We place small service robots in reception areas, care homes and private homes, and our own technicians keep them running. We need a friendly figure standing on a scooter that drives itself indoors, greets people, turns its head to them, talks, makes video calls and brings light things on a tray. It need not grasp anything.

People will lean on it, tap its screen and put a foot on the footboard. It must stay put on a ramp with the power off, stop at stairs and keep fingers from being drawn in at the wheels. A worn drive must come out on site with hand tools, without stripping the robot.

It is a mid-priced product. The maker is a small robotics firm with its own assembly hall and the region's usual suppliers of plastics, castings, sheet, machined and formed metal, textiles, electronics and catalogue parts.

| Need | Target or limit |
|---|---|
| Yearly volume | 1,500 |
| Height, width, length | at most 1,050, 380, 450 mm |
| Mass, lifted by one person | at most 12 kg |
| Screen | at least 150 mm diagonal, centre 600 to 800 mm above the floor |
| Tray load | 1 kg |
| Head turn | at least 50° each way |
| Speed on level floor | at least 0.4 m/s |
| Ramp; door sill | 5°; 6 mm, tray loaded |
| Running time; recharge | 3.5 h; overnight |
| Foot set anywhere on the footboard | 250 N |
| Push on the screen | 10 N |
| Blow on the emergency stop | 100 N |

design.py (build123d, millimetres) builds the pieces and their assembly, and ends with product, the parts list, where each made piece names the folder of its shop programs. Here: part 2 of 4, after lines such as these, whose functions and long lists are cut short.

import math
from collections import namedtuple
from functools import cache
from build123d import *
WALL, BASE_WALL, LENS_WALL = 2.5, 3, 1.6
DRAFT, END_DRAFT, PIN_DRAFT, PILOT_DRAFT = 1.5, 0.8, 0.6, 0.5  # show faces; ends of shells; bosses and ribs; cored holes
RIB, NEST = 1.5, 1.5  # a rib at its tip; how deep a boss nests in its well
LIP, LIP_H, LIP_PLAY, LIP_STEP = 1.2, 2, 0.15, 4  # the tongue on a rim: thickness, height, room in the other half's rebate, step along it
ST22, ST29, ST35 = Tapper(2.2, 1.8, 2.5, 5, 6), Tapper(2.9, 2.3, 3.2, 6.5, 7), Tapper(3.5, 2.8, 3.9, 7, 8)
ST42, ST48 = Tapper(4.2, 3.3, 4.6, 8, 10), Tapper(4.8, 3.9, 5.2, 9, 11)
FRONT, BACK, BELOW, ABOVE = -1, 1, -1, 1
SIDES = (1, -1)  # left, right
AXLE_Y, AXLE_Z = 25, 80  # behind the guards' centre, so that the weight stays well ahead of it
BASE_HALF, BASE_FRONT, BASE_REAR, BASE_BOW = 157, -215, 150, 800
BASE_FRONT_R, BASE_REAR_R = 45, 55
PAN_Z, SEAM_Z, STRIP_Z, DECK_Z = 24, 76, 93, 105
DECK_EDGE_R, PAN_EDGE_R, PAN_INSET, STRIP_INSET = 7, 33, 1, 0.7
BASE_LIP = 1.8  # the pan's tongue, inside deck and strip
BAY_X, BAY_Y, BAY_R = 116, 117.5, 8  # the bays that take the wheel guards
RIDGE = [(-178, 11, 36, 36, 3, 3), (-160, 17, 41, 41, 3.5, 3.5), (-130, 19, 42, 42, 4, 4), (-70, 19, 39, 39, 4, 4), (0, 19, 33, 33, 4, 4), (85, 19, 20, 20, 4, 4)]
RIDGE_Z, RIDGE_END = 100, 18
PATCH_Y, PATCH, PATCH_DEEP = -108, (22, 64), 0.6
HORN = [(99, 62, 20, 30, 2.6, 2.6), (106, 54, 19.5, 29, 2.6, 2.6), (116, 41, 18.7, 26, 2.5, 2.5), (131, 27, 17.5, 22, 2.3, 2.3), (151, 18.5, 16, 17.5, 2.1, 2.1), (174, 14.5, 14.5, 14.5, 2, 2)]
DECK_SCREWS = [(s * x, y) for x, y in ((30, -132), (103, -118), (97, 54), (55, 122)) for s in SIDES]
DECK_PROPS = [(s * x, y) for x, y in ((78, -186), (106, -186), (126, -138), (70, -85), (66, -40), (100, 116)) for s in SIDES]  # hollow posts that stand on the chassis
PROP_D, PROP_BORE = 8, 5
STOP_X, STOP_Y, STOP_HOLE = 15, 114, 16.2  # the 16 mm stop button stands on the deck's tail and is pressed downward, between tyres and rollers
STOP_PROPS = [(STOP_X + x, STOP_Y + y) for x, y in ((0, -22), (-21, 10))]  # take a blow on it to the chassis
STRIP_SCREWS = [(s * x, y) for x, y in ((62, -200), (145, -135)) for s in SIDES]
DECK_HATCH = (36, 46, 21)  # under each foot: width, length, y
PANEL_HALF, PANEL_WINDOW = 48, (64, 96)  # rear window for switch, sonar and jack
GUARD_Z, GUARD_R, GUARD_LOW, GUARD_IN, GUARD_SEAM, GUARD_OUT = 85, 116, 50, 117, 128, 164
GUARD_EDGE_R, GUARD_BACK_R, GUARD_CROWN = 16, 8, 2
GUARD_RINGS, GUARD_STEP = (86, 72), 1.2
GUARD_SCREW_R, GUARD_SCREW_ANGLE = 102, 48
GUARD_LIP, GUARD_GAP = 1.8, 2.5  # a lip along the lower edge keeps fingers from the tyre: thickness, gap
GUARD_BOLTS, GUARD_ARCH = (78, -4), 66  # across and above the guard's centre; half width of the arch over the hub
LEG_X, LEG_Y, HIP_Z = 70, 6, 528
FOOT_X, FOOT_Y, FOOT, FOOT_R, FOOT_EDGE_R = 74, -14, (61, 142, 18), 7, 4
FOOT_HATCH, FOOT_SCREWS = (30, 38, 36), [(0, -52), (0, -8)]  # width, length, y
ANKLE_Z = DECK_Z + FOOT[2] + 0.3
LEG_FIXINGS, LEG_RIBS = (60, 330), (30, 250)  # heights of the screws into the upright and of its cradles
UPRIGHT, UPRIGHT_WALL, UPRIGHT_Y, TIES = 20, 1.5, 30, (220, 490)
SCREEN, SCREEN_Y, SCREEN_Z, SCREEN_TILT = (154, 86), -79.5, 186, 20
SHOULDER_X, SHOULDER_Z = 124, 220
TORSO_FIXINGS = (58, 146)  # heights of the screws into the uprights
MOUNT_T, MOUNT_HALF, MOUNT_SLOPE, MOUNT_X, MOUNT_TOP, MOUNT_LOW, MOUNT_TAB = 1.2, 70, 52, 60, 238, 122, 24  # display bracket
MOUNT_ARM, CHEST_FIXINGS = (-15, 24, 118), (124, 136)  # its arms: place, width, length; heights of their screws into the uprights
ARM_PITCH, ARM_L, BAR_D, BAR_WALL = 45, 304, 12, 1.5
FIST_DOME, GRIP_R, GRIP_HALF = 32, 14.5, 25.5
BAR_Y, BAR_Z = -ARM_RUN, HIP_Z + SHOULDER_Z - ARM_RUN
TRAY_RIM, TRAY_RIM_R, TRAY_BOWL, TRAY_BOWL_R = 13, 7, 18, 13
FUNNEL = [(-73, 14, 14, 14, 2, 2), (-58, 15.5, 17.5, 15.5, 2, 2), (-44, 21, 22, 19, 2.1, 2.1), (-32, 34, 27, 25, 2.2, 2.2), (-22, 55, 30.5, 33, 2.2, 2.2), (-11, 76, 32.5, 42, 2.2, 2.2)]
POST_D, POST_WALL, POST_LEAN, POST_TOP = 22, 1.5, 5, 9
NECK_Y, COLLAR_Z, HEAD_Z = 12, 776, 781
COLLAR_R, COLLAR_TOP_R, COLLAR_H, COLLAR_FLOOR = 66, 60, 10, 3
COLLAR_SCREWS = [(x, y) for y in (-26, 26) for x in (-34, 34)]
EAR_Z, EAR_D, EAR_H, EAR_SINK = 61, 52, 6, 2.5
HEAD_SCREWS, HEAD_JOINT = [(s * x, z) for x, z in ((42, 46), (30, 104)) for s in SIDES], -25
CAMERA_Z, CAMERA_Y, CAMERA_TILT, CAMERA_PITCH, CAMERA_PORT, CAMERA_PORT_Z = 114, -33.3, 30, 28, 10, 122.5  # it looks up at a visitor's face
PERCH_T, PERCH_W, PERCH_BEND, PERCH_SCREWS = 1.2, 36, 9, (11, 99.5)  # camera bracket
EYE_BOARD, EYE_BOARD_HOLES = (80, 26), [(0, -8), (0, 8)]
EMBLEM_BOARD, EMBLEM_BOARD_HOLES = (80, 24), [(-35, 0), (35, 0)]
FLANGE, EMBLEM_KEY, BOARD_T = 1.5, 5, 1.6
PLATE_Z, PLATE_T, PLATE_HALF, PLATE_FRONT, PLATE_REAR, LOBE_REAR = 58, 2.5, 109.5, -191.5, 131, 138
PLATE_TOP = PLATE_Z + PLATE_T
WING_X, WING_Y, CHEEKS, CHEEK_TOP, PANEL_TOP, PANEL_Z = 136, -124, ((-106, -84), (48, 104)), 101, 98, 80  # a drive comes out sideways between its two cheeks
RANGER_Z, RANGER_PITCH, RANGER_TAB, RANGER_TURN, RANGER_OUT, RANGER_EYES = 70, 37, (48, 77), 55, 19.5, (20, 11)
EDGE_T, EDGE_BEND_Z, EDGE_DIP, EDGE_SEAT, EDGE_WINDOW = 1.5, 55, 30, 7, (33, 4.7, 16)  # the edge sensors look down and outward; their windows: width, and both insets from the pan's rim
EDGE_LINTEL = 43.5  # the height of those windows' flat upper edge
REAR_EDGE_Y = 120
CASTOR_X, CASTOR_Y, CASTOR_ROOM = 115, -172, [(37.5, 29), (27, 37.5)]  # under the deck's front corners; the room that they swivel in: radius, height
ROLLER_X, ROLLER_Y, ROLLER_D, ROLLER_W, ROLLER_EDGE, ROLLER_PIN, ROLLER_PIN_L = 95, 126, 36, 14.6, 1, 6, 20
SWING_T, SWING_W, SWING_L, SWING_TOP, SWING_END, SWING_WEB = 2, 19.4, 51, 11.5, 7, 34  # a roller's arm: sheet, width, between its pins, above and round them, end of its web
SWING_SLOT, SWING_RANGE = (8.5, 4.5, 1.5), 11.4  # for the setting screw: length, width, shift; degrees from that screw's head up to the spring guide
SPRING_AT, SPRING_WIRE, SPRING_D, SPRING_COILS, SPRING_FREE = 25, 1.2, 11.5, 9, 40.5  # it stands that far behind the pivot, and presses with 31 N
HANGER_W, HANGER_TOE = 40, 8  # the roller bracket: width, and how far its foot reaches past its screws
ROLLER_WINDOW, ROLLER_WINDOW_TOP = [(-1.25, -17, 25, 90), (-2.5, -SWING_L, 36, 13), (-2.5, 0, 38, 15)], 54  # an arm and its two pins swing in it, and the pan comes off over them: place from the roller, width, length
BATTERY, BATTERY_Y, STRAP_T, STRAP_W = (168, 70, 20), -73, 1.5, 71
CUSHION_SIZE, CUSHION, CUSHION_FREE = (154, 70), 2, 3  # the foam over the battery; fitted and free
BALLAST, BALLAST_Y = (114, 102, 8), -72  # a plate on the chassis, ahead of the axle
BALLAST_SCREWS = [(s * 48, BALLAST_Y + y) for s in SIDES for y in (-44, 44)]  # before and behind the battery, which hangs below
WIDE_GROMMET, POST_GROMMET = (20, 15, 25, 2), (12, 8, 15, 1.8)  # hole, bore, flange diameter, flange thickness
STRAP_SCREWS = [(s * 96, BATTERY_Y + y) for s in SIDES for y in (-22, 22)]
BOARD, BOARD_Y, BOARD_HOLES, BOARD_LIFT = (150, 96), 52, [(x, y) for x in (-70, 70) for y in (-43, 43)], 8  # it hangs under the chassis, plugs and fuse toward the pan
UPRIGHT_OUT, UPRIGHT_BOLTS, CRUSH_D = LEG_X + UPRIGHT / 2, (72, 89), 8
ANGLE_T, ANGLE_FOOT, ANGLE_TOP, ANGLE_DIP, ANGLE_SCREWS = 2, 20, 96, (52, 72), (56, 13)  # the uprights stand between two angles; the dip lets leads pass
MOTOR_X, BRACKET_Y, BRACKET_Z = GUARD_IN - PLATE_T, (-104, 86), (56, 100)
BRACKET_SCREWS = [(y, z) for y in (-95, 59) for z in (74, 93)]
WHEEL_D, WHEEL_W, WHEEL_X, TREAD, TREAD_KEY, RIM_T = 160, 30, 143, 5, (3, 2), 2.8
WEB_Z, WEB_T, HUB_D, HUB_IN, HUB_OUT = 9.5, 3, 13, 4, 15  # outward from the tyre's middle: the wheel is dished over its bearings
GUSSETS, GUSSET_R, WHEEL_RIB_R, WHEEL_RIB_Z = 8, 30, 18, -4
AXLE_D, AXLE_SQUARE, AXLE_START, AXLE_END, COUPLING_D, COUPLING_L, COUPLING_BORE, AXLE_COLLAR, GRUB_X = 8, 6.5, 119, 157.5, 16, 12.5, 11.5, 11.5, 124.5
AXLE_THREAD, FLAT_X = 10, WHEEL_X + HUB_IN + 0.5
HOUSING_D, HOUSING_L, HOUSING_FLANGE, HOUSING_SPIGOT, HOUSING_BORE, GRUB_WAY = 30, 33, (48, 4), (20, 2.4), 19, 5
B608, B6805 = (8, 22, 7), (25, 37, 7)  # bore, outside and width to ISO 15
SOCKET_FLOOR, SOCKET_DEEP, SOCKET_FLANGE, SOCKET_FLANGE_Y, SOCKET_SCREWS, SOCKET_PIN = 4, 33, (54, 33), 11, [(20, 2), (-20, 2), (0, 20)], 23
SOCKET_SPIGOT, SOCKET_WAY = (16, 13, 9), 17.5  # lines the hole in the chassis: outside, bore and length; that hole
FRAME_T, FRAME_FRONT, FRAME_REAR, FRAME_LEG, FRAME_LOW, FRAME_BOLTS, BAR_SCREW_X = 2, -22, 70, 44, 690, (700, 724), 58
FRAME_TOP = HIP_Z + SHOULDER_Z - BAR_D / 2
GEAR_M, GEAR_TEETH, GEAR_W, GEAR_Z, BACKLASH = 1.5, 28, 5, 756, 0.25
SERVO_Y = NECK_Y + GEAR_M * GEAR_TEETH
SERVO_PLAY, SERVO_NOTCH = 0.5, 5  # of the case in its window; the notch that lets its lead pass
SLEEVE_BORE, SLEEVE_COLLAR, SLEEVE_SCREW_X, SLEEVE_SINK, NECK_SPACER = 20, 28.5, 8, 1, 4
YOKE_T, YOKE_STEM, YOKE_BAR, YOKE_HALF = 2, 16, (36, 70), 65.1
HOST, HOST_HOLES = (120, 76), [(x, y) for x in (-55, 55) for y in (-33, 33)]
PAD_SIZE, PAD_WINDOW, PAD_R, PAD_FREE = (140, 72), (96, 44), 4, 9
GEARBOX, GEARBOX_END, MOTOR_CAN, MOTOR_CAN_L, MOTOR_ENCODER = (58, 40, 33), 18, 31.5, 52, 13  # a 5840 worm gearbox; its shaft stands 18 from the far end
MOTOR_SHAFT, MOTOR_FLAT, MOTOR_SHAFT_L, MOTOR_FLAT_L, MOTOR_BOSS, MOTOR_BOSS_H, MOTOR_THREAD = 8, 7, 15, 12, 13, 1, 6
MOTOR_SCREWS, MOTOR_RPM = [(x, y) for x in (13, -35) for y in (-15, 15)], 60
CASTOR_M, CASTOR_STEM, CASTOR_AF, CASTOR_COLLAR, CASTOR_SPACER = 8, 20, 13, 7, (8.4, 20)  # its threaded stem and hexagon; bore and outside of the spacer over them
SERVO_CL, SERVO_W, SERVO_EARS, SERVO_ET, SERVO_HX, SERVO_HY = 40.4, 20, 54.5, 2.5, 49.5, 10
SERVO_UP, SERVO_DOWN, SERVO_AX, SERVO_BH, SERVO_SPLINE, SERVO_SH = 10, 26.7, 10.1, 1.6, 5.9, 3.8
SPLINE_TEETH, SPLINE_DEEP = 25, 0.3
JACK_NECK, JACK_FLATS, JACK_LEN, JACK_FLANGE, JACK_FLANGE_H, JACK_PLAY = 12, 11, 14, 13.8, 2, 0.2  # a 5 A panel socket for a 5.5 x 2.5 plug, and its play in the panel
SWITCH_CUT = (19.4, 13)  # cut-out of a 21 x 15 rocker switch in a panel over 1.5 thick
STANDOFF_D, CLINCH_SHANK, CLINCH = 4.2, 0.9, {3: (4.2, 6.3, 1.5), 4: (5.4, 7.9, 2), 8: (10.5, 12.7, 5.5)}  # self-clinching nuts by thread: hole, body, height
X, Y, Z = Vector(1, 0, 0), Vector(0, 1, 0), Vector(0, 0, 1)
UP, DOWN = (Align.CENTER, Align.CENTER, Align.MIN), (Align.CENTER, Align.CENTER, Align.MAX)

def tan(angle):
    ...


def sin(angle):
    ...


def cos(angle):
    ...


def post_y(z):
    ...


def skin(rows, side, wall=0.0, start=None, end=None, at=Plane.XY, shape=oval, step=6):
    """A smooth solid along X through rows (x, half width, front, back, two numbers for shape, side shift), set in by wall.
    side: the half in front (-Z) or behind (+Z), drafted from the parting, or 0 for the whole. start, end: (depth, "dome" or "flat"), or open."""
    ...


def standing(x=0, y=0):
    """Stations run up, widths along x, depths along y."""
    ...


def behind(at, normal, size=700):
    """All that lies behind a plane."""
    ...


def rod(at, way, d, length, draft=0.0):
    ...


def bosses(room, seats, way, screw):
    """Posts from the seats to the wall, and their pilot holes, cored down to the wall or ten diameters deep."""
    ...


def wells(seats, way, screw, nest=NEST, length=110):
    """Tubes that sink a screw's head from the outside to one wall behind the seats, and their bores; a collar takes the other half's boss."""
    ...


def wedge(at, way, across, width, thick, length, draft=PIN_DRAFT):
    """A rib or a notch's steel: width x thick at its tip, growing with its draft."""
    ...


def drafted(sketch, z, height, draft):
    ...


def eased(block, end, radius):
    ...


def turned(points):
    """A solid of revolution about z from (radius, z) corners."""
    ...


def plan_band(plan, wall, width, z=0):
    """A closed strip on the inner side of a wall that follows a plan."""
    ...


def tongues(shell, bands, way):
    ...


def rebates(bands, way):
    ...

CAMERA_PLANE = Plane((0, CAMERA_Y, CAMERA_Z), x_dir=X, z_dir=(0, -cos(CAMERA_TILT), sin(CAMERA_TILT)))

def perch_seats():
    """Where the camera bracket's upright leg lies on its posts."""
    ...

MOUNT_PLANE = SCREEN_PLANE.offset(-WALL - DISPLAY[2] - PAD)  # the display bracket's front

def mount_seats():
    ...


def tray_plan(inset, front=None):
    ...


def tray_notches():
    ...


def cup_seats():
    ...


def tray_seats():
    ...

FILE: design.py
@cache
def tray_form(wall=0.0):
    with BuildPart() as form:
        add(eased(drafted(tray_plan(wall), 0, wall - TRAY_BOWL, 3), 0, TRAY_BOWL_R - wall))
        add(skin(FUNNEL, 0, wall, at=standing(0, -FUNNEL[0][0] * tan(POST_LEAN))))
    return form.part


def make_tray_bottom():
    room = tray_form(WALL)
    posts, pilots = bosses(room, cup_seats(), -Z, ST29)
    tubes, bores = wells(tray_seats(), -Z, ST29, 0, 40)
    with BuildPart() as bottom:
        add(tray_form())
        add(room.cut(*posts, *tubes), mode=Mode.SUBTRACT)
        add([*pilots, *bores, *tray_notches()], mode=Mode.SUBTRACT)
        add(tongues(bottom.part, plan_band(tray_plan, WALL, LIP), Z))  # the top laps over it, so that a spilt drink runs off
    return bottom.part


# ======== Base shells
CORNER = Vector(BASE_HALF - BASE_FRONT_R, BASE_FRONT + BASE_BOW - math.sqrt((BASE_BOW - BASE_FRONT_R) ** 2 - (BASE_HALF - BASE_FRONT_R) ** 2))  # centre of the left front corner


def ranger_edges():
    """Where the tab for each front sonar and edge sensor leaves the chassis, and the way that it looks."""
    corners = [(Vector(s * CORNER.X, CORNER.Y), Vector(s * sin(RANGER_TURN), -cos(RANGER_TURN))) for s in SIDES]
    return [(Vector(0, PLATE_FRONT), -Y), *((at + way * RANGER_OUT, way) for at, way in corners)]


def base_plan(inset):
    with BuildSketch() as plan:
        with Locations((0, BASE_REAR - inset)):
            Rectangle(2 * (BASE_HALF - inset), 500, align=(Align.CENTER, Align.MAX))
        with Locations((0, BASE_FRONT + BASE_BOW)):
            Circle(BASE_BOW - inset, mode=Mode.INTERSECT)
        fillet(plan.vertices().filter_by(lambda v: v.Y < 0), BASE_FRONT_R - inset)
        fillet(plan.vertices().filter_by(lambda v: v.Y > 0), BASE_REAR_R - inset)
    return plan.sketch


def bays(z, height, draft, wall=0.0):
    with BuildSketch() as plan:
        with Locations(*((s * (BAY_X + 30), 0) for s in SIDES)):
            RectangleRounded(60 + 2 * wall, 2 * (BAY_Y + wall), BAY_R + wall)
    return drafted(plan.sketch, z, height, draft)


def ridge(wall):
    return skin(RIDGE, ABOVE, wall, None, (RIDGE_END, "dome"), Plane((0, 0, RIDGE_Z), x_dir=Y, z_dir=Z), step=8)


@cache
def deck_form(wall=0.0):
    with BuildPart() as form:
        add(eased(drafted(base_plan(wall), SEAM_Z, DECK_Z - SEAM_Z - wall, 2), -1, DECK_EDGE_R - wall))
        add(skin(HORN, 0, wall, at=standing(0, post_y(HORN[-1][0]))))
        add(ridge(wall))
    return form.part


def deck_notches():
    """The wheel bays, the front strip's place and the rear window."""
    strip = wedge((0, -170, STRIP_Z), -Z, X, 2 * BASE_HALF + 10, 120, STRIP_Z - SEAM_Z + 1, 2)
    return [bays(SEAM_Z - 1, DECK_Z - SEAM_Z + 3, 1), strip, wedge((0, BASE_REAR - 1, PANEL_WINDOW[1]), -Z, X, 2 * PANEL_HALF, 8, PANEL_WINDOW[1] - SEAM_Z + 1, 2)]


def foot_seats():
    return [(s * FOOT_X + x, FOOT_Y + y) for s in SIDES for x, y in FOOT_SCREWS]


def base_rebate():
    return rebates(plan_band(base_plan, PAN_INSET + BASE_WALL, BASE_LIP + LIP_PLAY, SEAM_Z), Z)


def make_deck():
    room = deck_form(BASE_WALL)
    posts, pilots = bosses(room, [(x, y, PLATE_TOP) for x, y in DECK_SCREWS], Z, ST48)
    strip_posts, strip_pilots = bosses(room, [(x, y, STRIP_Z) for x, y in STRIP_SCREWS], Z, ST29)
    props = [rod((x, y, PLATE_TOP), Z, PROP_D, DECK_Z - PLATE_TOP, PIN_DRAFT).cut(rod((x, y, PLATE_TOP), Z, PROP_BORE, DECK_Z - BASE_WALL - PLATE_TOP, -PILOT_DRAFT)) for x, y in DECK_PROPS + STOP_PROPS]
    ribs = [wedge((s * 68, y, DECK_Z - 11), Z, X, 84, RIB, 9) for y in (-118, 90) for s in SIDES]
    with BuildPart() as deck:
        add(deck_form())
        add(room, mode=Mode.SUBTRACT)
        with BuildSketch(Plane.XY.offset(DECK_Z + 20)), Locations((0, PATCH_Y)):
            SlotOverall(PATCH[1], PATCH[0], rotation=90)
        add(extrude(amount=30, mode=Mode.PRIVATE).cut(ridge(PATCH_DEEP)), mode=Mode.SUBTRACT)  # the badge's recess
        add(deck_notches(), mode=Mode.SUBTRACT)
        add(base_rebate(), mode=Mode.SUBTRACT)
        add([post & behind((0, 0, DECK_Z - 2), Z) for post in posts + strip_posts + props] + ribs)
        with BuildSketch(Plane.XY.offset(DECK_Z)):
            with Locations(*((s * LEG_X, DECK_HATCH[2]) for s in SIDES)):
                RectangleRounded(*DECK_HATCH[:2], 4)
            with Locations(*foot_seats()):
                Circle(ST35.clear / 2)
            with Locations((STOP_X, STOP_Y)):
                Circle(STOP_HOLE / 2)
        extrude(amount=-BASE_WALL, mode=Mode.SUBTRACT)
        add([*pilots, *strip_pilots], mode=Mode.SUBTRACT)
    return deck.part


@cache
def pan_form(wall=0.0):
    with BuildPart() as form:
        add(eased(drafted(base_plan(PAN_INSET + wall), SEAM_Z, PAN_Z - SEAM_Z + wall, 2), 0, PAN_EDGE_R - wall))
        add(bays(SEAM_Z + 1, -60, -1, wall), mode=Mode.SUBTRACT)
    return form.part


def pan_notches():
    """For the drives, the rear panel and the transducers of the front sonars."""
    cheeks = [wedge((s * (BAY_X - 2), 0, BRACKET_Z[0] - 1), Z, X, 8, 2 * (1 - CHEEKS[0][0]), SEAM_Z - BRACKET_Z[0] + 3, 2) for s in SIDES]
    pitch, width = RANGER_EYES
    with BuildSketch() as eye:
        Polygon((-width / 2, -width / 2), (width / 2, -width / 2), (width / 2 + 0.5, SEAM_Z - RANGER_Z + 1), (-width / 2 - 0.5, SEAM_Z - RANGER_Z + 1), align=None)
        fillet(eye.vertices().group_by(Axis.Y)[0], 4)
    eyes = [Solid.extrude((Plane(at + way * 14 + Z * RANGER_Z, x_dir=Z.cross(way), z_dir=way) * Pos(s * pitch / 2, 0) * eye.sketch).face(), way * 15) for at, way in ranger_edges() for s in SIDES]
    return [*cheeks, *eyes, wedge((0, BASE_REAR - 2, PANEL_WINDOW[0]), Z, X, 2 * PANEL_HALF, 8, SEAM_Z - PANEL_WINDOW[0] + 1, 2)]


def pan_arches():
    """The rooms that the castors swivel in and the rollers swing in."""
    with BuildPart() as arches:
        for x, y, *size in ROLLER_WINDOW:
            with BuildSketch(Plane.XY.offset(PAN_Z - 1)), Locations(*((s * (ROLLER_X + x), ROLLER_Y + y) for s in SIDES)):
                RectangleRounded(*size, 2)
            extrude(amount=ROLLER_WINDOW_TOP - PAN_Z + 1, taper=PIN_DRAFT)
        with Locations(*((s * CASTOR_X, CASTOR_Y) for s in SIDES)):
            add(turned([(0, PAN_Z - 1), (CASTOR_ROOM[0][0] + 0.2, PAN_Z - 1), *CASTOR_ROOM, (0, CASTOR_ROOM[-1][1])]))
    return arches.solids()


def pan_seats():
    return [(x, y, PLATE_Z) for x, y in DECK_SCREWS]


def make_pan():
    tubes, bores = wells(pan_seats(), -Z, ST48, 0, 40)
    with BuildPart() as pan:
        add(pan_form())
        add(pan_form(BASE_WALL).cut(*tubes), mode=Mode.SUBTRACT)
        with BuildSketch(Plane.XY.offset(PAN_Z - 1)):
            with Locations((0, REAR_EDGE_Y)):
                RectangleRounded(30, 11, 3)
        extrude(amount=EDGE_BEND_Z - PAN_Z, mode=Mode.SUBTRACT)
        for inset, top in ((EDGE_WINDOW[1], EDGE_BEND_Z - 1), (0, EDGE_LINTEL)):  # for the edge sensors and their beams
            with BuildSketch(Plane.XY.offset(PAN_Z - 1)):
                for at, way in ranger_edges():
                    with Locations(at):
                        Rectangle(60, EDGE_WINDOW[0], rotation=-X.get_signed_angle(way))
                add(base_plan(PAN_INSET + inset), mode=Mode.INTERSECT)
                add(base_plan(PAN_INSET + EDGE_WINDOW[2]), mode=Mode.SUBTRACT)
            extrude(amount=top - PAN_Z + 1, mode=Mode.SUBTRACT)
        add([*bores, *pan_notches(), *pan_arches()], mode=Mode.SUBTRACT)
        add(tongues(pan.part, plan_band(base_plan, PAN_INSET + BASE_WALL, BASE_LIP, SEAM_Z), Z))
    return pan.part


def make_front_strip():
    height = STRIP_Z - SEAM_Z - 0.2
    with BuildPart() as strip:
        add(drafted(base_plan(STRIP_INSET), STRIP_Z, -height, 1))
        add(drafted(base_plan(STRIP_INSET + 2.6), STRIP_Z, -height, -1), mode=Mode.SUBTRACT)
        add(behind((0, -BAY_Y, STRIP_Z), (0, 1, -tan(1))), mode=Mode.INTERSECT)
        add(base_rebate(), mode=Mode.SUBTRACT)
        with BuildSketch(Plane.XY.offset(STRIP_Z)):
            for x, y in STRIP_SCREWS:  # lugs for the screws into the deck
                with Locations((x, y)):
                    SlotCenterPoint((0, -10) if y < CASTOR_Y else (math.copysign(10, x), 0), (0, 0), 9)
                    Circle(ST29.clear / 2, mode=Mode.SUBTRACT)
            add(base_plan(STRIP_INSET + 1.5), mode=Mode.INTERSECT)
        extrude(amount=-2)
    return strip.part


def guard_cup(depth, edge, wall, relief):
    """A wheel guard's half about its centre line (z), from its seam; it is open below."""
    radius, top = GUARD_R - wall, depth - wall
    with BuildPart() as cup:
        with BuildSketch(Plane.XZ) as section:
            crown, shoulder = top + relief * GUARD_CROWN, (radius - top * tan(2), top)
            rings = [(GUARD_RINGS[0] + 1, top + 1), (GUARD_RINGS[0], top + 1 - GUARD_STEP), (GUARD_RINGS[1] + 1, top + 1.4 - GUARD_STEP), (GUARD_RINGS[1], top + 1.4)] * relief
            Polygon((0, 0), (radius, 0), shoulder, *rings, (0, crown), align=None)
            fillet(section.vertices().sort_by_distance(shoulder)[0], edge - wall)
        revolve(axis=Axis.Z)
        add(behind((0, GUARD_LOW - GUARD_Z, 0), (0, 1, -tan(DRAFT))), mode=Mode.SUBTRACT)
    return cup.part


def guard_form(wall=0.0):
    return guard_cup(GUARD_OUT - GUARD_SEAM, GUARD_EDGE_R, wall, 1)


def guard_back_form(wall=0.0):
    return guard_cup(GUARD_SEAM - GUARD_IN, GUARD_BACK_R, wall, 0)


def guard_plan(inset):
    return Face(Wire.make_circle(GUARD_R - inset))


def guard_seats(z):
    return [(s * GUARD_SCREW_R * sin(GUARD_SCREW_ANGLE), GUARD_SCREW_R * cos(GUARD_SCREW_ANGLE), z) for s in SIDES]


def guard_lip(depth, sides=SIDES):
    """The floor of a guard's half, less the tyre's room to that depth; with both sides its ends are alike, so that one moulding of the back serves left and right."""
    floor = behind((0, GUARD_LOW + GUARD_LIP - GUARD_Z, 0), (0, 1, -tan(DRAFT))).cut(behind((0, 0, LIP_PLAY), Z))
    return floor.cut(*(rod((s * AXLE_Y, AXLE_Z - GUARD_Z, depth), -Z, WHEEL_D + 2 * GUARD_GAP, depth, PIN_DRAFT) for s in sides))


def make_wheel_guard(side):
    tubes, bores = wells(guard_seats(4), Z, ST29, length=40)
    with BuildPart() as guard:
        add(guard_form())
        add(guard_form(WALL).cut(*tubes, guard_lip(GUARD_OUT - GUARD_SEAM, (side,))), mode=Mode.SUBTRACT)
        add(bores, mode=Mode.SUBTRACT)
        add(rebates(plan_band(guard_plan, WALL, LIP + LIP_PLAY), Z), mode=Mode.SUBTRACT)
    return guard.part


def make_guard_back():
    room = guard_back_form(WALL)
    posts, pilots = bosses(room, guard_seats(-4), Z, ST29)
    with BuildPart() as back:
        add(guard_back_form())
        add(room.cut(guard_lip(GUARD_GAP)), mode=Mode.SUBTRACT)
        add(tongues(back.part, plan_band(guard_plan, WALL, LIP), -Z))
        add([post & guard_back_form(1).fuse(behind((0, 0, 1), Z)) for post in posts])
        add(pilots, mode=Mode.SUBTRACT)
        with BuildSketch():  # below the deck's top: an arch over the hub, room for the heads of the bracket's screws, and its own two holes
            with Locations((0, DECK_Z - 0.5 - GUARD_Z)):
                RectangleRounded(2 * GUARD_ARCH, GUARD_R, 4, align=(Align.CENTER, Align.MAX))
            with Locations(*((s * y, z - GUARD_Z) for y, z in BRACKET_SCREWS[:2] for s in SIDES)):
                Circle(5)
            with Locations(*((s * GUARD_BOLTS[0], GUARD_BOLTS[1]) for s in SIDES)):
                Circle(2.25)
        extrude(amount=GUARD_SEAM - GUARD_IN, mode=Mode.SUBTRACT)
    return back.part


# ======== Wheels and neck drive
def tyre_seat():
    """Radius and height of the rim's outside, from its outer edge over the key to its inner edge; it is drafted both ways from the web."""
    rim, half, (key_w, key_h) = WHEEL_D / 2 - TREAD, WHEEL_W / 2, TREAD_KEY
    high, low = WEB_Z + key_w / 2, WEB_Z - key_w / 2
    return [(rim - (half - high) * tan(1), half), (rim, high), (rim + key_h, high), (rim + key_h, low), (rim, low), (rim - (half + low) * tan(1), -half)]


def make_wheel():
    (outer_r, half), (rim, _), *_, (inner_r, _) = seat = tyre_seat()
    inside, high, low = rim - RIM_T, WEB_Z + WEB_T / 2, WEB_Z - WEB_T / 2
    gusset = wedge(((GUSSET_R + HUB_D / 2 - 1) / 2, 0, HUB_OUT - 1), -Z, X, GUSSET_R - HUB_D / 2 + 1, RIB, HUB_OUT - 1 - WEB_Z)
    rib = wedge(((WHEEL_RIB_R + inside + 1) / 2, 0, WHEEL_RIB_Z), Z, X, inside + 1 - WHEEL_RIB_R, RIB, WEB_Z - WHEEL_RIB_Z)
    with BuildPart() as wheel:
        add(turned([*seat, (inside + rim - inner_r, -half), (inside, low), (0, low), (0, high), (inside, high), (inside + rim - outer_r, half)]))
        add([rod((0, 0, HUB_OUT), -Z, HUB_D, HUB_OUT - WEB_Z, 1), rod((0, 0, HUB_IN), Z, AXLE_COLLAR + 0.5, WEB_Z - HUB_IN, 5)])
        with PolarLocations(0, GUSSETS):
            add([gusset, rib])
        with BuildSketch():
            Circle(AXLE_D / 2 + 0.05)
            Rectangle(AXLE_SQUARE + 0.1, AXLE_SQUARE + 0.1, mode=Mode.INTERSECT)
        extrude(amount=HUB_OUT, mode=Mode.SUBTRACT)
        add([rod((0, 0, HUB_IN + 1), -Z, AXLE_D + 0.1, 1), rod((0, 0, HUB_IN + 0.4), -Z, AXLE_D + 0.1, 0.5, 45)], mode=Mode.SUBTRACT)
    return wheel.part


def make_tyre():
    half = WHEEL_W / 2
    with BuildPart() as tyre:
        with BuildSketch(Plane.XZ) as section:
            with BuildLine():
                tread = ThreePointArc((WHEEL_D / 2 - 1, -half), (WHEEL_D / 2, 0), (WHEEL_D / 2 - 1, half))
                Polyline(tread @ 1, *tyre_seat(), tread @ 0)
            make_face()
            fillet(section.vertices().group_by(Axis.X)[-1], 2.5)
        revolve(axis=Axis.Z)
    return tyre.part


BEARING_X = [WHEEL_X + HUB_IN - k * B608[2] for k in (2, 1)]


def axle_profile():
    """Radius and length from the coupling's face."""
    collar, end = BEARING_X[0] - AXLE_START, AXLE_END - AXLE_START
    return [(COUPLING_D / 2 - 0.5, 0), (COUPLING_D / 2, 0.5), (COUPLING_D / 2, COUPLING_L - 0.5), (COUPLING_D / 2 - 0.5, COUPLING_L), (AXLE_COLLAR / 2, COUPLING_L), (AXLE_COLLAR / 2, collar), (AXLE_D / 2, collar), (AXLE_D / 2, end - 0.5), (AXLE_D / 2 - 0.5, end)]


def blind(at, way, d, depth):
    """A drilled hole with its point."""
    return Plane(at, z_dir=way) * turned([(0, 0), (d / 2, 0), (d / 2, depth), (0, depth + d / 2 / tan(59))])

def make_axle():
    end = AXLE_END - AXLE_START
    with BuildPart() as axle:
        add(turned([(0, 0), *axle_profile(), (0, end)]))
        add([blind((0, 0, 0), Z, MOTOR_SHAFT, COUPLING_BORE), rod((0, 0, 0.4), -Z, MOTOR_SHAFT, 0.5, 45)], mode=Mode.SUBTRACT)  # for the gear motor's 8 mm D shaft
        add([blind((0, 0, end), -Z, 3.3, AXLE_THREAD + 3), rod((0, 0, end), -Z, 4, AXLE_THREAD), rod((0, 0, GRUB_X - AXLE_START), Y, 4, COUPLING_D)], mode=Mode.SUBTRACT)
        with Locations((0, 0, FLAT_X - AXLE_START)), PolarLocations(AXLE_SQUARE / 2, 4):  # the square that drives the wheel
            Box(2, AXLE_D, 12, align=(Align.MIN, Align.CENTER, Align.MIN), mode=Mode.SUBTRACT)
    return axle.part


SEAT_Z, CLIP_Z = BEARING_X[0] - GUARD_IN, BEARING_X[1] + B608[2] - GUARD_IN  # where the bearings' seat and the circlip's groove start
HOUSING_STUDS = [(-x, y) for x, y in MOTOR_SCREWS[:2]]


def housing_profile():
    """Radius and length, outside from the spigot and inside from the mouth."""
    (flange_d, flange_t), seat, groove = HOUSING_FLANGE, B608[1] / 2 - 0.005, B608[1] / 2 + 0.5  # the seat is M7
    spigot, back = HOUSING_SPIGOT[0] / 2 - 0.05, -HOUSING_SPIGOT[1]
    outside = [(spigot - 0.5, back), (spigot, back + 0.5), (spigot, 0), (flange_d / 2, 0), (flange_d / 2, flange_t), (HOUSING_D / 2, flange_t), (HOUSING_D / 2, HOUSING_L - 0.5), (HOUSING_D / 2 - 0.5, HOUSING_L)]
    inside = [(seat + 0.4, HOUSING_L), (seat, HOUSING_L - 0.4), (seat, CLIP_Z + 1.1), (groove, CLIP_Z + 1.1), (groove, CLIP_Z), (seat, CLIP_Z), (seat, SEAT_Z), (HOUSING_BORE / 2, SEAT_Z)]  # groove to DIN 472
    pilot = [(HOUSING_BORE / 2, (HOUSING_BORE - MOTOR_BOSS) / 2 / tan(59)), (MOTOR_BOSS / 2, 0), (MOTOR_BOSS / 2, back)]  # H7 on the gearbox's 13 mm bush, in line with the seat
    return outside, inside + pilot


def make_bearing_housing():
    outside, inside = housing_profile()
    with BuildPart() as housing:
        add(turned(outside + inside))
        with Locations(*MOTOR_SCREWS[:2], *HOUSING_STUDS):
            Hole(2.25, 10)
        add(rod((0, 0, GRUB_X - GUARD_IN), Y, GRUB_WAY, HOUSING_D), mode=Mode.SUBTRACT)  # for the set screw and its key
    return housing.part


def make_roller():
    with BuildPart() as roller:
        Cylinder(ROLLER_D / 2, ROLLER_W, align=UP)
        chamfer(roller.edges().filter_by(GeomType.CIRCLE), ROLLER_EDGE)
        Hole(ROLLER_PIN / 2 + 0.1, ROLLER_W)
    return roller.part


def teeth():
    """The outline of a neck gear, a tooth on +x."""
    # Each flank is an arc through three points of a 20 degree involute
    pitch = GEAR_M * GEAR_TEETH / 2
    base, tip, root = pitch * cos(20), pitch + GEAR_M, pitch - 1.25 * GEAR_M
    roll = lambda r: math.tan(math.acos(base / r)) - math.acos(base / r)
    half = lambda r: (math.pi * GEAR_M - BACKLASH) / 4 / pitch + roll(pitch) - roll(max(r, base))
    spot = lambda r, k, s: (r * math.cos(2 * math.pi * k / GEAR_TEETH + s * half(r)), r * math.sin(2 * math.pi * k / GEAR_TEETH + s * half(r)))
    with BuildSketch() as gear:
        with BuildLine():
            for k in range(GEAR_TEETH):
                for s in SIDES:
                    ThreePointArc(spot(root, k, s), spot(pitch, k, s), spot(tip, k, s))
                Line(spot(tip, k, -1), spot(tip, k, 1))
                Line(spot(root, k, 1), spot(root, k + 1, -1))
        make_face()
    return gear.sketch


GEAR_RIM = GEAR_M * GEAR_TEETH / 2 - 1.25 * GEAR_M - 2.2
NECK_BEARING_Z = COLLAR_Z + COLLAR_FLOOR - B6805[2]
YOKE_Z = COLLAR_Z + COLLAR_FLOOR + NECK_SPACER


def make_neck_gear(stock=0.0):
    """stock: what the mould leaves on the journal for the lathe."""
    shoulder, top, journal = NECK_BEARING_Z - GEAR_Z, YOKE_Z - GEAR_Z, B6805[0] / 2 + stock
    with BuildPart() as gear:
        extrude(teeth(), GEAR_W)
        add(turned([(SLEEVE_COLLAR / 2 + 0.3, GEAR_W), (SLEEVE_COLLAR / 2 + 0.35, 2.5), (GEAR_RIM - 0.05, 2.5), (GEAR_RIM, GEAR_W)]), mode=Mode.SUBTRACT)
        add(turned([(0, 0), (SLEEVE_COLLAR / 2 - 0.4, 2.5), (SLEEVE_COLLAR / 2 - 0.6, shoulder), (journal + stock / 2, shoulder), (journal, top - 0.5), (journal - 0.5, top), (0, top)]))
        add(rod((0, 0, top), -Z, SLEEVE_BORE, top, 2).cut(*(rod((s * SLEEVE_SCREW_X, 0, SLEEVE_SINK), Z, 7, top, PIN_DRAFT) for s in SIDES)), mode=Mode.SUBTRACT)
        add([rod((s * SLEEVE_SCREW_X, 0, top), -Z, 3.2, top, PIN_DRAFT) for s in SIDES], mode=Mode.SUBTRACT)
    return gear.part


def spline(play=0.0):
    """The servo's 25-tooth spline."""
    with BuildSketch() as outline:
        radii = (SERVO_SPLINE / 2 + play, SERVO_SPLINE / 2 + play - SPLINE_DEEP)
        Polygon(*(turned_by(180 * k / SPLINE_TEETH, radii[k % 2], 0) for k in range(2 * SPLINE_TEETH)), align=None)
    return outline.sketch


def make_servo_gear():
    spline_top = FRAME_TOP + SERVO_UP + SERVO_BH + SERVO_SH - GEAR_Z
    with BuildPart() as gear:
        extrude(teeth(), GEAR_W)
        add(turned([(0, GEAR_W), (0, spline_top + 2), (GEAR_RIM - 0.05, spline_top + 2), (GEAR_RIM, GEAR_W)]), mode=Mode.SUBTRACT)
        add(turned([(5.5, 0), (5.55, 1), (GEAR_RIM - 0.05, 1), (GEAR_RIM, 0)]), mode=Mode.SUBTRACT)
        add(rod((0, 0, -2), Z, 10, 2, 2))
        extrude(Pos(0, 0, -2) * spline(0.03), spline_top + 2, mode=Mode.SUBTRACT)
        Hole(1.7, GEAR_W)
    return gear.part


def make_neck_spacer():
    return ring(B6805[0] + 0.2, SLEEVE_COLLAR, NECK_SPACER)


# ======== Post, bars and uprights
POST_LOW = PLATE_TOP + SOCKET_FLOOR
POST_L = round((BAR_Z - POST_LOW) / cos(POST_LEAN) + POST_TOP)
POST_BAR = (BAR_Z - POST_LOW) / cos(POST_LEAN)  # the handlebar's place along the post
POST_WAY = Vector(0, -sin(POST_LEAN), cos(POST_LEAN))
SOCKET_SOLE = Plane((0, 0, -SOCKET_FLOOR / cos(POST_LEAN)), x_dir=X, z_dir=(0, sin(POST_LEAN), cos(POST_LEAN)))  # the chassis, seen from the post
SONAR_EXIT, HANDLEBAR_HALF, SHOULDER_BAR_HALF = 20, SHOULDER_X + GRIP_HALF, 142
UPRIGHT_L = FRAME_TOP - FRAME_T - 3 - PLATE_TOP


def make_post_socket():
    with BuildPart() as socket:
        with BuildSketch(Plane.XY.offset(-10)), Locations((0, SOCKET_FLANGE_Y)):
            RectangleRounded(*SOCKET_FLANGE, 5)
        extrude(amount=20, taper=1)
        add(behind(SOCKET_SOLE.offset(SOCKET_FLOOR).origin, SOCKET_SOLE.z_dir), mode=Mode.INTERSECT)
        add(rod((0, 0, SOCKET_DEEP), -Z, POST_D + 5.5, SOCKET_DEEP + 10, PIN_DRAFT))
        add([wedge((POST_D / 2 + 1.7, 0, SOCKET_DEEP - 1), -Z, X, 3, 9, SOCKET_DEEP + 9)])  # a flat for the cross screw
        add(behind(SOCKET_SOLE.origin, SOCKET_SOLE.z_dir), mode=Mode.SUBTRACT)
        add(rod((0, 0, -SOCKET_SPIGOT[2]), Z, SOCKET_SPIGOT[0], SOCKET_SPIGOT[2] - 1, 1))
        add([rod((0, 0, 0), Z, POST_D + 0.2, SOCKET_DEEP, PILOT_DRAFT), rod((0, 0, -SOCKET_SPIGOT[2]), Z, SOCKET_SPIGOT[1], SOCKET_SPIGOT[2] + 1), rod((0, 0, SOCKET_DEEP - 0.5), Z, POST_D + 0.7, 0.6, 45)], mode=Mode.SUBTRACT)
        add([rod(SOCKET_SOLE.from_local_coords((x, y, SOCKET_FLOOR / 2)) - Z * 5, Z, 4.8, 10) for x, y in SOCKET_SCREWS], mode=Mode.SUBTRACT)
        add(rod((0, 0, SOCKET_PIN), X, ST42.clear, POST_D), mode=Mode.SUBTRACT)
    return socket.part


def post_holes():
    """at, along, diameter, depth: for the handlebar, the sonar's lead with its 4-way PH plug, and the cross screw."""
    return [((POST_D / 2, 0, POST_BAR), -X, BAR_D + 0.2, POST_D + 4), ((POST_D / 2, 0, POST_BAR - SONAR_EXIT), -X, POST_GROMMET[0], 8), ((POST_D / 2, 0, SOCKET_PIN), -X, ST42.pilot, 5)]


def tube(d, wall, length, holes, align=UP):
    with BuildPart() as part:
        Cylinder(d / 2, length, align=align)
        Cylinder(d / 2 - wall, length, align=align, mode=Mode.SUBTRACT)
        if holes:
            add([rod(*hole) for hole in holes], mode=Mode.SUBTRACT)
    return part.part


def make_post():
    return tube(POST_D, POST_WALL, POST_L, post_holes())


def make_handlebar():
    return tube(BAR_D, BAR_WALL, 2 * HANDLEBAR_HALF, [], Align.CENTER)


def shoulder_bar_holes():
    """The bar lies along z with y up: two holes for the frame's screws, two for the arms'."""
    slant = Vector(-cos(ARM_PITCH), sin(ARM_PITCH), 0)
    return [(way * BAR_D / 2 + Z * s * x, -way, d, BAR_D + 3) for way, x, d in ((Y, BAR_SCREW_X, 4.5), (slant, SHOULDER_X, ST29.clear)) for s in SIDES]


def make_shoulder_bar():
    with BuildPart() as bar:
        Cylinder(BAR_D / 2, 2 * SHOULDER_BAR_HALF)
        add([rod(*hole) for hole in shoulder_bar_holes()], mode=Mode.SUBTRACT)
    return bar.part


def upright_holes():
    """Each bolt clamps one wall through a sleeve that passes the other."""
    bolts = [(way * s * UPRIGHT / 2 + Z * (z - PLATE_TOP), way * -s, d, 6) for s, d in ((1, 5.5), (-1, CRUSH_D + 0.2)) for way, rows in ((-Y, UPRIGHT_BOLTS), (X, FRAME_BOLTS)) for z in rows]
    chest = [((s * UPRIGHT / 2, 0, HIP_Z + z - PLATE_TOP), X * -s, ST35.pilot, 5) for s in SIDES for z in CHEST_FIXINGS]
    return bolts + chest + [((0, UPRIGHT / 2, z - PLATE_TOP), -Y, ST35.pilot, 5) for z in (*(ANKLE_Z + z for z in LEG_FIXINGS), *(HIP_Z + z for z in TORSO_FIXINGS))]


def make_upright():
    with BuildPart() as upright:
        with BuildSketch():
            Rectangle(UPRIGHT, UPRIGHT)
            offset(amount=-UPRIGHT_WALL, mode=Mode.SUBTRACT)
        extrude(amount=UPRIGHT_L)
        add([rod(*hole) for hole in upright_holes()], mode=Mode.SUBTRACT)
    return upright.part


# ======== Sheet metal: every inside radius is one thickness
def flange(edge, out, normal, width, thick, angle, length, corner=3):
    """A bend and the leg beyond it. edge: the middle of the bend's start on the sheet's underside; a positive angle folds toward normal."""
    plane = Plane(edge, x_dir=Vector(out).cross(normal), z_dir=normal)
    hinge = Axis((0, 0, 2 * thick if angle > 0 else -thick), X if angle > 0 else -X)
    bend = Solid.revolve(Face.make_rect(width, thick, Plane((0, 0, thick / 2), x_dir=X, z_dir=Y)), abs(angle), hinge)
    with BuildPart() as leg:
        Box(width, length, thick, align=(Align.CENTER, Align.MIN, Align.MIN))
        if corner:
            fillet(leg.edges().filter_by(Axis.Z).group_by(Axis.Y)[-1], corner)
    return plane * bend.fuse(leg.part.rotate(hinge, abs(angle)))


def turned_by(angle, x, y):
    return x * cos(angle) - y * sin(angle), x * sin(angle) + y * cos(angle)


SOCKET_Y = post_y(PLATE_TOP)
PIVOT_Y = ROLLER_Y - SWING_L
ROLLER_BOLTS = [(s * ROLLER_X, PIVOT_Y + y) for y in (0, SPRING_AT) for s in SIDES]  # a screw, and the spring guide's stud
FOOT_BOLTS = [(s * ANGLE_SCREWS[0], UPRIGHT_Y + k * (UPRIGHT / 2 + ANGLE_SCREWS[1])) for k in SIDES for s in SIDES]
GUARD_NUTS = [(s * GUARD_BOLTS[0], GUARD_Z + GUARD_BOLTS[1]) for s in SIDES]
WIDE_WAYS = [(0, -20), (35, 110), (-35, 110)]  # cable holes
PANEL_Y = PLATE_REAR + 2 * PLATE_T
JACK_X, SWITCH_X = 35, -35
REAR_SONAR, REAR_EDGE = Plane((0, PANEL_Y, PANEL_Z), x_dir=X, z_dir=Y), Plane((0, REAR_EDGE_Y, PLATE_Z), x_dir=X, z_dir=-Z)


def ranger_seats():
    return [Plane(at + way * 2 * PLATE_T + Z * RANGER_Z, x_dir=Z.cross(way), z_dir=way) for at, way in ranger_edges()]


def ranger_nuts(seat, thick):
    return [(seat.from_local_coords((s * RANGER_PITCH / 2, 0, -thick)), -seat.z_dir, 3) for s in SIDES]


def chassis_nuts():
    """Self-clinching nuts: where each stands, which way, and its thread."""
    castors = [((s * CASTOR_X, CASTOR_Y, PLATE_TOP), Z, CASTOR_M) for s in SIDES]
    above = [((x, y, PLATE_TOP), Z, 4) for x, y in (*STRAP_SCREWS, *ROLLER_BOLTS)]
    below = [((x, y, PLATE_Z), -Z, 4) for x, y in (*FOOT_BOLTS, *BALLAST_SCREWS, *((x, SOCKET_Y + y) for x, y in SOCKET_SCREWS))]
    cheeks = [((s * (MOTOR_X - PLATE_T), y, z), X * -s, 4) for s in SIDES for y, z in BRACKET_SCREWS]
    return castors + above + below + cheeks + [nut for seat in (*ranger_seats(), REAR_SONAR, REAR_EDGE) for nut in ranger_nuts(seat, PLATE_T)]


def clinch_holes(nuts, thick):
    return [rod(at, -way, CLINCH[d][0], thick) for at, way, d in nuts]


def jack_neck(play=0.0):
    """The charge jack's neck, with two flats that keep it from turning."""
    with BuildSketch() as neck:
        Circle((JACK_NECK + play) / 2)
        Rectangle(2 * JACK_NECK, JACK_FLATS + play, mode=Mode.INTERSECT)
    return neck.sketch


def make_chassis():
    (corner, way), (tab_w, tab_top) = ranger_edges()[1], RANGER_TAB
    tab = [tuple(corner + Z.cross(way) * s * tab_w / 2)[:2] for s in (-1, 1)]
    notch_x, notch_y, lobe_x = MOTOR_X - GEARBOX[2] - 1, AXLE_Y + GEARBOX_END - GEARBOX[0] - 2, PANEL_HALF + 8
    notch = [(PLATE_HALF, notch_y), (notch_x, notch_y), (notch_x, CHEEKS[1][0] - 3), (PLATE_HALF, CHEEKS[1][0] - 3)]  # the gearbox dips into it
    half = [(tab[0][0] - 3, PLATE_FRONT), *tab, (WING_X, WING_Y), (PLATE_HALF, WING_Y), *notch, (PLATE_HALF, LOBE_REAR - 8), (PLATE_HALF - 8, LOBE_REAR), (lobe_x, LOBE_REAR), (lobe_x, PLATE_REAR)]
    leg = lambda top: top - PLATE_Z - 2 * PLATE_T
    with BuildPart() as chassis:
        with BuildSketch(Plane.XY.offset(PLATE_Z)) as floor:
            Polygon(*half, *((-x, y) for x, y in reversed(half)), align=None)
            fillet(floor.vertices().filter_by(lambda v: abs(abs(v.X) - notch_x) < 0.01), 1.5)
            with Locations(*DECK_SCREWS):
                Circle(ST48.clear / 2 + 0.2, mode=Mode.SUBTRACT)
            with Locations(*((x, BOARD_Y + y) for x, y in BOARD_HOLES)):
                Circle(STANDOFF_D / 2, mode=Mode.SUBTRACT)
            with Locations((0, post_y(PLATE_Z))):
                Circle(SOCKET_WAY / 2, mode=Mode.SUBTRACT)
            with Locations(*WIDE_WAYS):
                Circle(WIDE_GROMMET[0] / 2, mode=Mode.SUBTRACT)
        extrude(amount=PLATE_T)
        add([flange((s * PLATE_HALF, (front + rear) / 2, PLATE_Z), X * s, Z, rear - front, PLATE_T, 90, leg(CHEEK_TOP)) for s in SIDES for front, rear in CHEEKS])
        add(flange((0, PLATE_REAR, PLATE_Z), Y, Z, 2 * PANEL_HALF + 10, PLATE_T, 90, leg(PANEL_TOP)))
        add([flange(at + Z * PLATE_Z, way, Z, tab_w, PLATE_T, 90, leg(tab_top)) for at, way in ranger_edges()])
        add([rod((s * MOTOR_X, *GUARD_NUTS[0]), X * -s, CLINCH[4][1] + 2, PLATE_T) for s in SIDES], mode=Mode.SUBTRACT)  # round a nut of the motor bracket
        with BuildSketch(Plane.XZ.offset(-PANEL_Y)):
            with Locations((SWITCH_X, PANEL_Z)):
                Rectangle(*SWITCH_CUT)
            with Locations((JACK_X, PANEL_Z)):
                add(jack_neck(JACK_PLAY), rotation=90)
        extrude(amount=PLATE_T, mode=Mode.SUBTRACT)
        add(clinch_holes(chassis_nuts(), PLATE_T), mode=Mode.SUBTRACT)
    return chassis.part


def bracket_nuts(side):
    """The blank is the same on both sides; its nuts go in from the side that faces the chassis."""
    return [((y - AXLE_Y, z - AXLE_Z, PLATE_T * (side < 0)), Z * -side, 4) for y, z in GUARD_NUTS]


def make_motor_bracket():
    """A flat plate between gearbox and bearing housing, which keeps their faces parallel. Its origin is on the axle, x points to the rear and y up."""
    (front, rear), (low, high) = BRACKET_Y, BRACKET_Z
    with BuildPart() as bracket:
        with BuildSketch():
            with Locations((front - AXLE_Y, low - AXLE_Z)):
                RectangleRounded(rear - front, high - low, 3, align=Align.MIN)
            Circle(HOUSING_SPIGOT[0] / 2 + 0.15, mode=Mode.SUBTRACT)
            with Locations(*MOTOR_SCREWS, *((y - AXLE_Y, z - AXLE_Z) for y, z in BRACKET_SCREWS)):
                Circle(2.25, mode=Mode.SUBTRACT)
            with Locations(*HOUSING_STUDS):
                Circle(2, mode=Mode.SUBTRACT)
        extrude(amount=PLATE_T)
        add(clinch_holes(bracket_nuts(1), PLATE_T), mode=Mode.SUBTRACT)
    return bracket.part


def make_upright_foot():
    """An angle across both uprights; its origin is on the chassis, in the plane of their faces."""
    t, (dip_half, dip_z) = ANGLE_T, ANGLE_DIP
    with BuildPart() as angle:
        with BuildSketch(), Locations((0, 2 * t)):
            Rectangle(2 * UPRIGHT_OUT, ANGLE_FOOT - 2 * t, align=(Align.CENTER, Align.MIN))
        extrude(amount=t)
        add(flange((0, 2 * t, 0), -Y, Z, 2 * UPRIGHT_OUT, t, 90, ANGLE_TOP - PLATE_TOP - 2 * t))
        with BuildSketch(Plane.XZ):
            with Locations((0, dip_z - PLATE_TOP)):
                RectangleRounded(2 * dip_half, ANGLE_TOP, 8, align=(Align.CENTER, Align.MIN))
            with Locations(*((s * LEG_X, z - PLATE_TOP) for s in SIDES for z in UPRIGHT_BOLTS)):
                Circle(2.75)
        extrude(amount=-t, mode=Mode.SUBTRACT)
        add([rod((s * ANGLE_SCREWS[0], ANGLE_SCREWS[1], 0), Z, 4.5, t) for s in SIDES], mode=Mode.SUBTRACT)
    return angle.part


EDGE_LOOK, EDGE_LEG = Vector(0, -sin(EDGE_DIP), cos(EDGE_DIP)), Vector(0, -cos(EDGE_DIP), -sin(EDGE_DIP))
EDGE_PLANE = Plane(Vector(0, EDGE_BEND_Z - RANGER_Z, -EDGE_T) + EDGE_LOOK * 2 * EDGE_T + EDGE_LEG * EDGE_SEAT, x_dir=-X, z_dir=EDGE_LOOK)  # an edge sensor's seat on its bracket


def make_sensor_bracket():
    """It lies between a tab of the chassis and a sonar, and has the tab's origin."""
    t, width, low = EDGE_T, RANGER_TAB[0], EDGE_BEND_Z - RANGER_Z
    with BuildPart() as bracket:
        with BuildSketch() as plate:
            with Locations((0, low)):
                Rectangle(width, RANGER_TAB[1] - EDGE_BEND_Z, align=(Align.CENTER, Align.MIN))
            fillet(plate.vertices().group_by(Axis.Y)[-1], 3)
            with GridLocations(RANGER_PITCH, 1, 2, 1):
                Circle(1.7, mode=Mode.SUBTRACT)
        extrude(amount=t)
        add(flange((0, low, 0), -Y, Z, width, t, -EDGE_DIP, 2 * EDGE_SEAT - 1))
        add(clinch_holes(ranger_nuts(EDGE_PLANE, t), t), mode=Mode.SUBTRACT)
    return bracket.part


def make_camera_bracket():
    """It has the camera's origin; the lens passes through it."""
    t = PERCH_T
    with BuildPart() as bracket:
        with BuildSketch() as plate:
            Rectangle(PERCH_W, 2 * PERCH_BEND)
            fillet(plate.vertices().group_by(Axis.Y)[-1], 3)
            RectangleRounded(11, 10, 0.5, mode=Mode.SUBTRACT)
            with GridLocations(CAMERA_PITCH, 1, 2, 1):
                Circle(ST22.pilot / 2, mode=Mode.SUBTRACT)
        extrude(amount=t)
        add(flange((0, -PERCH_BEND, 0), -Y, Z, PERCH_W, t, -CAMERA_TILT, 10.5))
        add([rod(CAMERA_PLANE.to_local_coords(Vector(at)), (0, sin(CAMERA_TILT), -cos(CAMERA_TILT)), 3.4, t) for at in perch_seats()], mode=Mode.SUBTRACT)
    return bracket.part


def make_ballast_plate():
    """It leaves room for the cable hole between battery and base board."""
    with BuildPart() as plate:
        with BuildSketch():
            with Locations((0, BALLAST_Y)):
                RectangleRounded(*BALLAST[:2], 4)
            with Locations(WIDE_WAYS[0]):
                Circle(WIDE_GROMMET[2] / 2 + 3.5, mode=Mode.SUBTRACT)
            with Locations(*BALLAST_SCREWS):
                Circle(2.25, mode=Mode.SUBTRACT)
        extrude(amount=BALLAST[2])
    return plate.part


def make_battery_strap():
    """A hat that clamps the pack under the chassis; its origin is on the chassis' underside."""
    half, high, t = BATTERY[0] / 2 + 0.5, BATTERY[2] + CUSHION, STRAP_T
    with BuildPart() as strap:
        with Locations((0, 0, -high - t)):
            Box(2 * (half - t), STRAP_W, t, align=UP)
        for s in SIDES:
            add(flange((s * (half - t), 0, -high - t), X * s, Z, STRAP_W, t, 90, high - 3 * t, 0))
            add(flange((s * (half + t), 0, -2 * t), Z, X * -s, STRAP_W, t, -90, 15))
            add(flange((0, s * STRAP_W / 2, -high - t), Y * s, Z, 60, t, 90, 9))
        add([rod((x, y - BATTERY_Y, 0), -Z, 4.5, t) for x, y in STRAP_SCREWS], mode=Mode.SUBTRACT)
    return strap.part


ROLLER_Z, HANGER_Z = ROLLER_D / 2, PLATE_Z - PLATE_T
SPRING_L = HANGER_Z - ROLLER_Z - SWING_TOP


def make_roller_bracket():
    """Its origin is on the chassis' underside, between its screws. It has a pivot hole for each side of the robot."""
    t, face = PLATE_T, -ROLLER_PIN_L / 2
    with BuildPart() as bracket:
        with BuildSketch() as foot:
            with Locations((face + t, 0)):
                Rectangle(HANGER_TOE - face - t, HANGER_W, align=(Align.MIN, Align.CENTER))
            fillet(foot.vertices().group_by(Axis.X)[-1], 3)
            with GridLocations(1, SPRING_AT, 1, 2):
                Circle(2.25, mode=Mode.SUBTRACT)
        extrude(amount=-t)
        add(flange((face + t, 0, -t), -X, Z, HANGER_W, t, -90, PLATE_Z - ROLLER_Z - 2 * t + SWING_END, SWING_END))
        add([rod((face, s * SPRING_AT / 2, ROLLER_Z - PLATE_Z), -X, 5.1, t) for s in SIDES], mode=Mode.SUBTRACT)
    return bracket.part


def make_roller_arm():
    """A channel that trails from its pivot, the origin, and forks over the roller; the spring stands on its web."""
    t, flat = SWING_T, SWING_W / 2 - 2 * SWING_T
    with BuildPart() as arm:
        with BuildSketch(Plane.XY.offset(SWING_TOP)):
            with Locations((0, -SWING_END)):
                Rectangle(2 * flat, SWING_END + SWING_WEB, align=(Align.CENTER, Align.MIN))
            with Locations((0, SPRING_AT + SWING_SLOT[2])):
                SlotOverall(*SWING_SLOT[:2], rotation=90, mode=Mode.SUBTRACT)
        extrude(amount=-t)
        for s in SIDES:
            add(flange((s * flat, (SWING_WEB - SWING_END) / 2, SWING_TOP - t), X * s, Z, SWING_END + SWING_WEB, t, -90, SWING_TOP - 2 * t, 0))
            with BuildSketch(Plane.YZ.offset(s * SWING_W / 2)), Locations((SWING_L / 2, 0)):
                SlotCenterToCenter(SWING_L, 2 * SWING_END)
            extrude(amount=-s * t)
        add([rod((-SWING_W / 2, y, 0), X, ROLLER_PIN + 0.2, SWING_W) for y in (0, SWING_L)], mode=Mode.SUBTRACT)
    return arm.part


def make_roller_spring():
    return ring(SPRING_D - 2 * SPRING_WIRE, SPRING_D, SPRING_L)


SERVO_SCREWS = [(SERVO_AX - SERVO_CL / 2 + a * SERVO_HX / 2, SERVO_Y + b * SERVO_HY / 2) for a in SIDES for b in SIDES]


def frame_nuts():
    return [((x, y, -FRAME_T), -Z, 3) for x, y in SERVO_SCREWS] + [((s * BAR_SCREW_X, 0, -FRAME_T), -Z, 4) for s in SIDES]


def make_torso_frame():
    """A bridge over the uprights; its origin is on its top, under the shoulder bar."""
    t = FRAME_T
    with BuildPart() as frame:
        with BuildSketch() as shelf:
            with Locations((0, FRAME_FRONT)):
                Rectangle(2 * (UPRIGHT_OUT - t), FRAME_REAR - FRAME_FRONT, align=(Align.CENTER, Align.MIN))
            fillet(shelf.vertices(), 8)
            with Locations((SERVO_AX - SERVO_CL / 2, SERVO_Y)):
                Rectangle(SERVO_CL + SERVO_PLAY, SERVO_W + SERVO_PLAY, mode=Mode.SUBTRACT)
            with Locations((SERVO_AX + SERVO_PLAY / 2, SERVO_Y)):
                Circle(SERVO_NOTCH / 2, mode=Mode.SUBTRACT)
            with Locations((0, NECK_Y + 4)):
                RectangleRounded(28, 22, 6, mode=Mode.SUBTRACT)
            with Locations(*((x, NECK_Y + y) for x, y in COLLAR_SCREWS)):
                Circle(ST35.clear / 2, mode=Mode.SUBTRACT)
        extrude(amount=-t)
        add([flange((s * (UPRIGHT_OUT - t), UPRIGHT_Y, -t), X * s, Z, FRAME_LEG, t, -90, FRAME_TOP - FRAME_LOW - 2 * t) for s in SIDES])
        add([rod((s * UPRIGHT_OUT, UPRIGHT_Y, z - FRAME_TOP), X * s, 5.5, t) for s in SIDES for z in FRAME_BOLTS], mode=Mode.SUBTRACT)
        add(clinch_holes(frame_nuts(), t), mode=Mode.SUBTRACT)
    return frame.part


def yoke_nuts():
    return [((s * SLEEVE_SCREW_X, 0, YOKE_Z - HEAD_Z + YOKE_T), Z, 3) for s in SIDES] + [((s * (YOKE_HALF - YOKE_T), 0, EAR_Z), X * -s, 3) for s in SIDES]


def make_head_yoke():
    """Joins the neck gear to the head shells and takes the ears' screws; it has the head's origin."""
    t, (low, high), sole = YOKE_T, YOKE_BAR, YOKE_Z - HEAD_Z
    half = [(YOKE_STEM, sole + 2 * t), (YOKE_STEM, low - 8), (YOKE_STEM + 8, low), (52, low), (YOKE_HALF - 2 * t, 2 * EAR_Z - high), (YOKE_HALF - 2 * t, high)]
    with BuildPart() as yoke:
        with BuildSketch(Plane.XZ.offset(-HEAD_JOINT)):
            Polygon(*half, *((-x, z) for x, z in reversed(half)), align=None)
            with Locations(*HEAD_SCREWS[:2]):
                Circle(ST35.clear / 2, mode=Mode.SUBTRACT)
        extrude(amount=-t)
        add(flange((0, HEAD_JOINT, sole + 2 * t), -Z, Y, 2 * YOKE_STEM, t, 90, YOKE_STEM - HEAD_JOINT - 2 * t, 10))
        add([flange((s * (YOKE_HALF - 2 * t), HEAD_JOINT, EAR_Z), X * s, Y, 2 * (high - EAR_Z), t, 90, 8 - HEAD_JOINT - 2 * t) for s in SIDES])
        with BuildSketch(Plane.XY.offset(sole)):
            SlotOverall(SLEEVE_BORE, 7, rotation=90)
        extrude(amount=t, mode=Mode.SUBTRACT)
        add(clinch_holes(yoke_nuts(), t), mode=Mode.SUBTRACT)
    return yoke.part


def make_display_bracket():
    """Its origin is the middle of its front, which faces the display; two arms hang the chest on the uprights."""
    t, seats, (arm_y, arm_w, arm_l) = MOUNT_T, [MOUNT_PLANE.to_local_coords(Vector(at)) for at in mount_seats()], MOUNT_ARM
    with BuildPart() as bracket:
        with BuildSketch():
            Rectangle(2 * MOUNT_HALF, 2 * MOUNT_SLOPE)
            with Locations((0, arm_y)):
                Rectangle(2 * (UPRIGHT_OUT - t), arm_w)
            with Locations(*HOST_HOLES):
                Circle(STANDOFF_D / 2, mode=Mode.SUBTRACT)
            with Locations((0, -MOUNT_SLOPE + 8)):
                RectangleRounded(34, 6, 2, mode=Mode.SUBTRACT)  # for the display's flat cable
            with Locations((0, MOUNT_SLOPE), (0, -MOUNT_SLOPE)):
                RectangleRounded(2 * (MOUNT_HALF - MOUNT_TAB), 4, 1, mode=Mode.SUBTRACT)  # bend reliefs
        extrude(amount=-t)
        for s in SIDES:
            add(flange((s * (MOUNT_HALF - MOUNT_TAB / 2), MOUNT_SLOPE, -t), Y, Z, MOUNT_TAB, t, SCREEN_TILT, 11.5))
            add(flange((s * (MOUNT_HALF - MOUNT_TAB / 2), -MOUNT_SLOPE, -t), -Y, Z, MOUNT_TAB, t, -SCREEN_TILT, 15.5))
            add(flange((s * (UPRIGHT_OUT - t), arm_y, -t), X * s, Z, arm_w, t, -90, arm_l))
            add([rod(MOUNT_PLANE.to_local_coords(Vector(s * UPRIGHT_OUT, UPRIGHT_Y, z)), X * s, ST35.clear + 0.3, t) for z in CHEST_FIXINGS], mode=Mode.SUBTRACT)
        add([rod(at, (0, sin(SCREEN_TILT), -cos(SCREEN_TILT)), 3.4, t) for at in seats], mode=Mode.SUBTRACT)
    return bracket.part


def make_display_pad():
    with BuildPart() as pad:
        with BuildSketch():
            RectangleRounded(*PAD_SIZE, PAD_R)
            RectangleRounded(*PAD_WINDOW, PAD_R, mode=Mode.SUBTRACT)
        extrude(amount=PAD_FREE)
    return pad.part


def make_battery_pad():
    with BuildPart() as pad:
        with BuildSketch():
            RectangleRounded(*CUSHION_SIZE, PAD_R)
        extrude(amount=CUSHION_FREE)
    return pad.part


# ======== Circuit boards, bare
def bare_board(size, holes):
    with BuildPart() as board:
        with BuildSketch():
            RectangleRounded(*size, 2)
            with Locations(*holes):
                Circle(1.6, mode=Mode.SUBTRACT)
        extrude(amount=BOARD_T)
    return board.part


def make_base_board():
    return bare_board(BOARD, BOARD_HOLES)


def make_eye_board():
    return bare_board(EYE_BOARD, EYE_BOARD_HOLES)


def make_emblem_board():
    return bare_board(EMBLEM_BOARD, EMBLEM_BOARD_HOLES)


# ======== Bought units
MOTOR_END = Plane((GEARBOX_END - GEARBOX[0] - MOTOR_CAN_L, 0, -GEARBOX[2] / 2), x_dir=Y, z_dir=-X)  # the can's far end
ENCODER_PLUG = (0, 14.5, 7)  # its mouth, from there
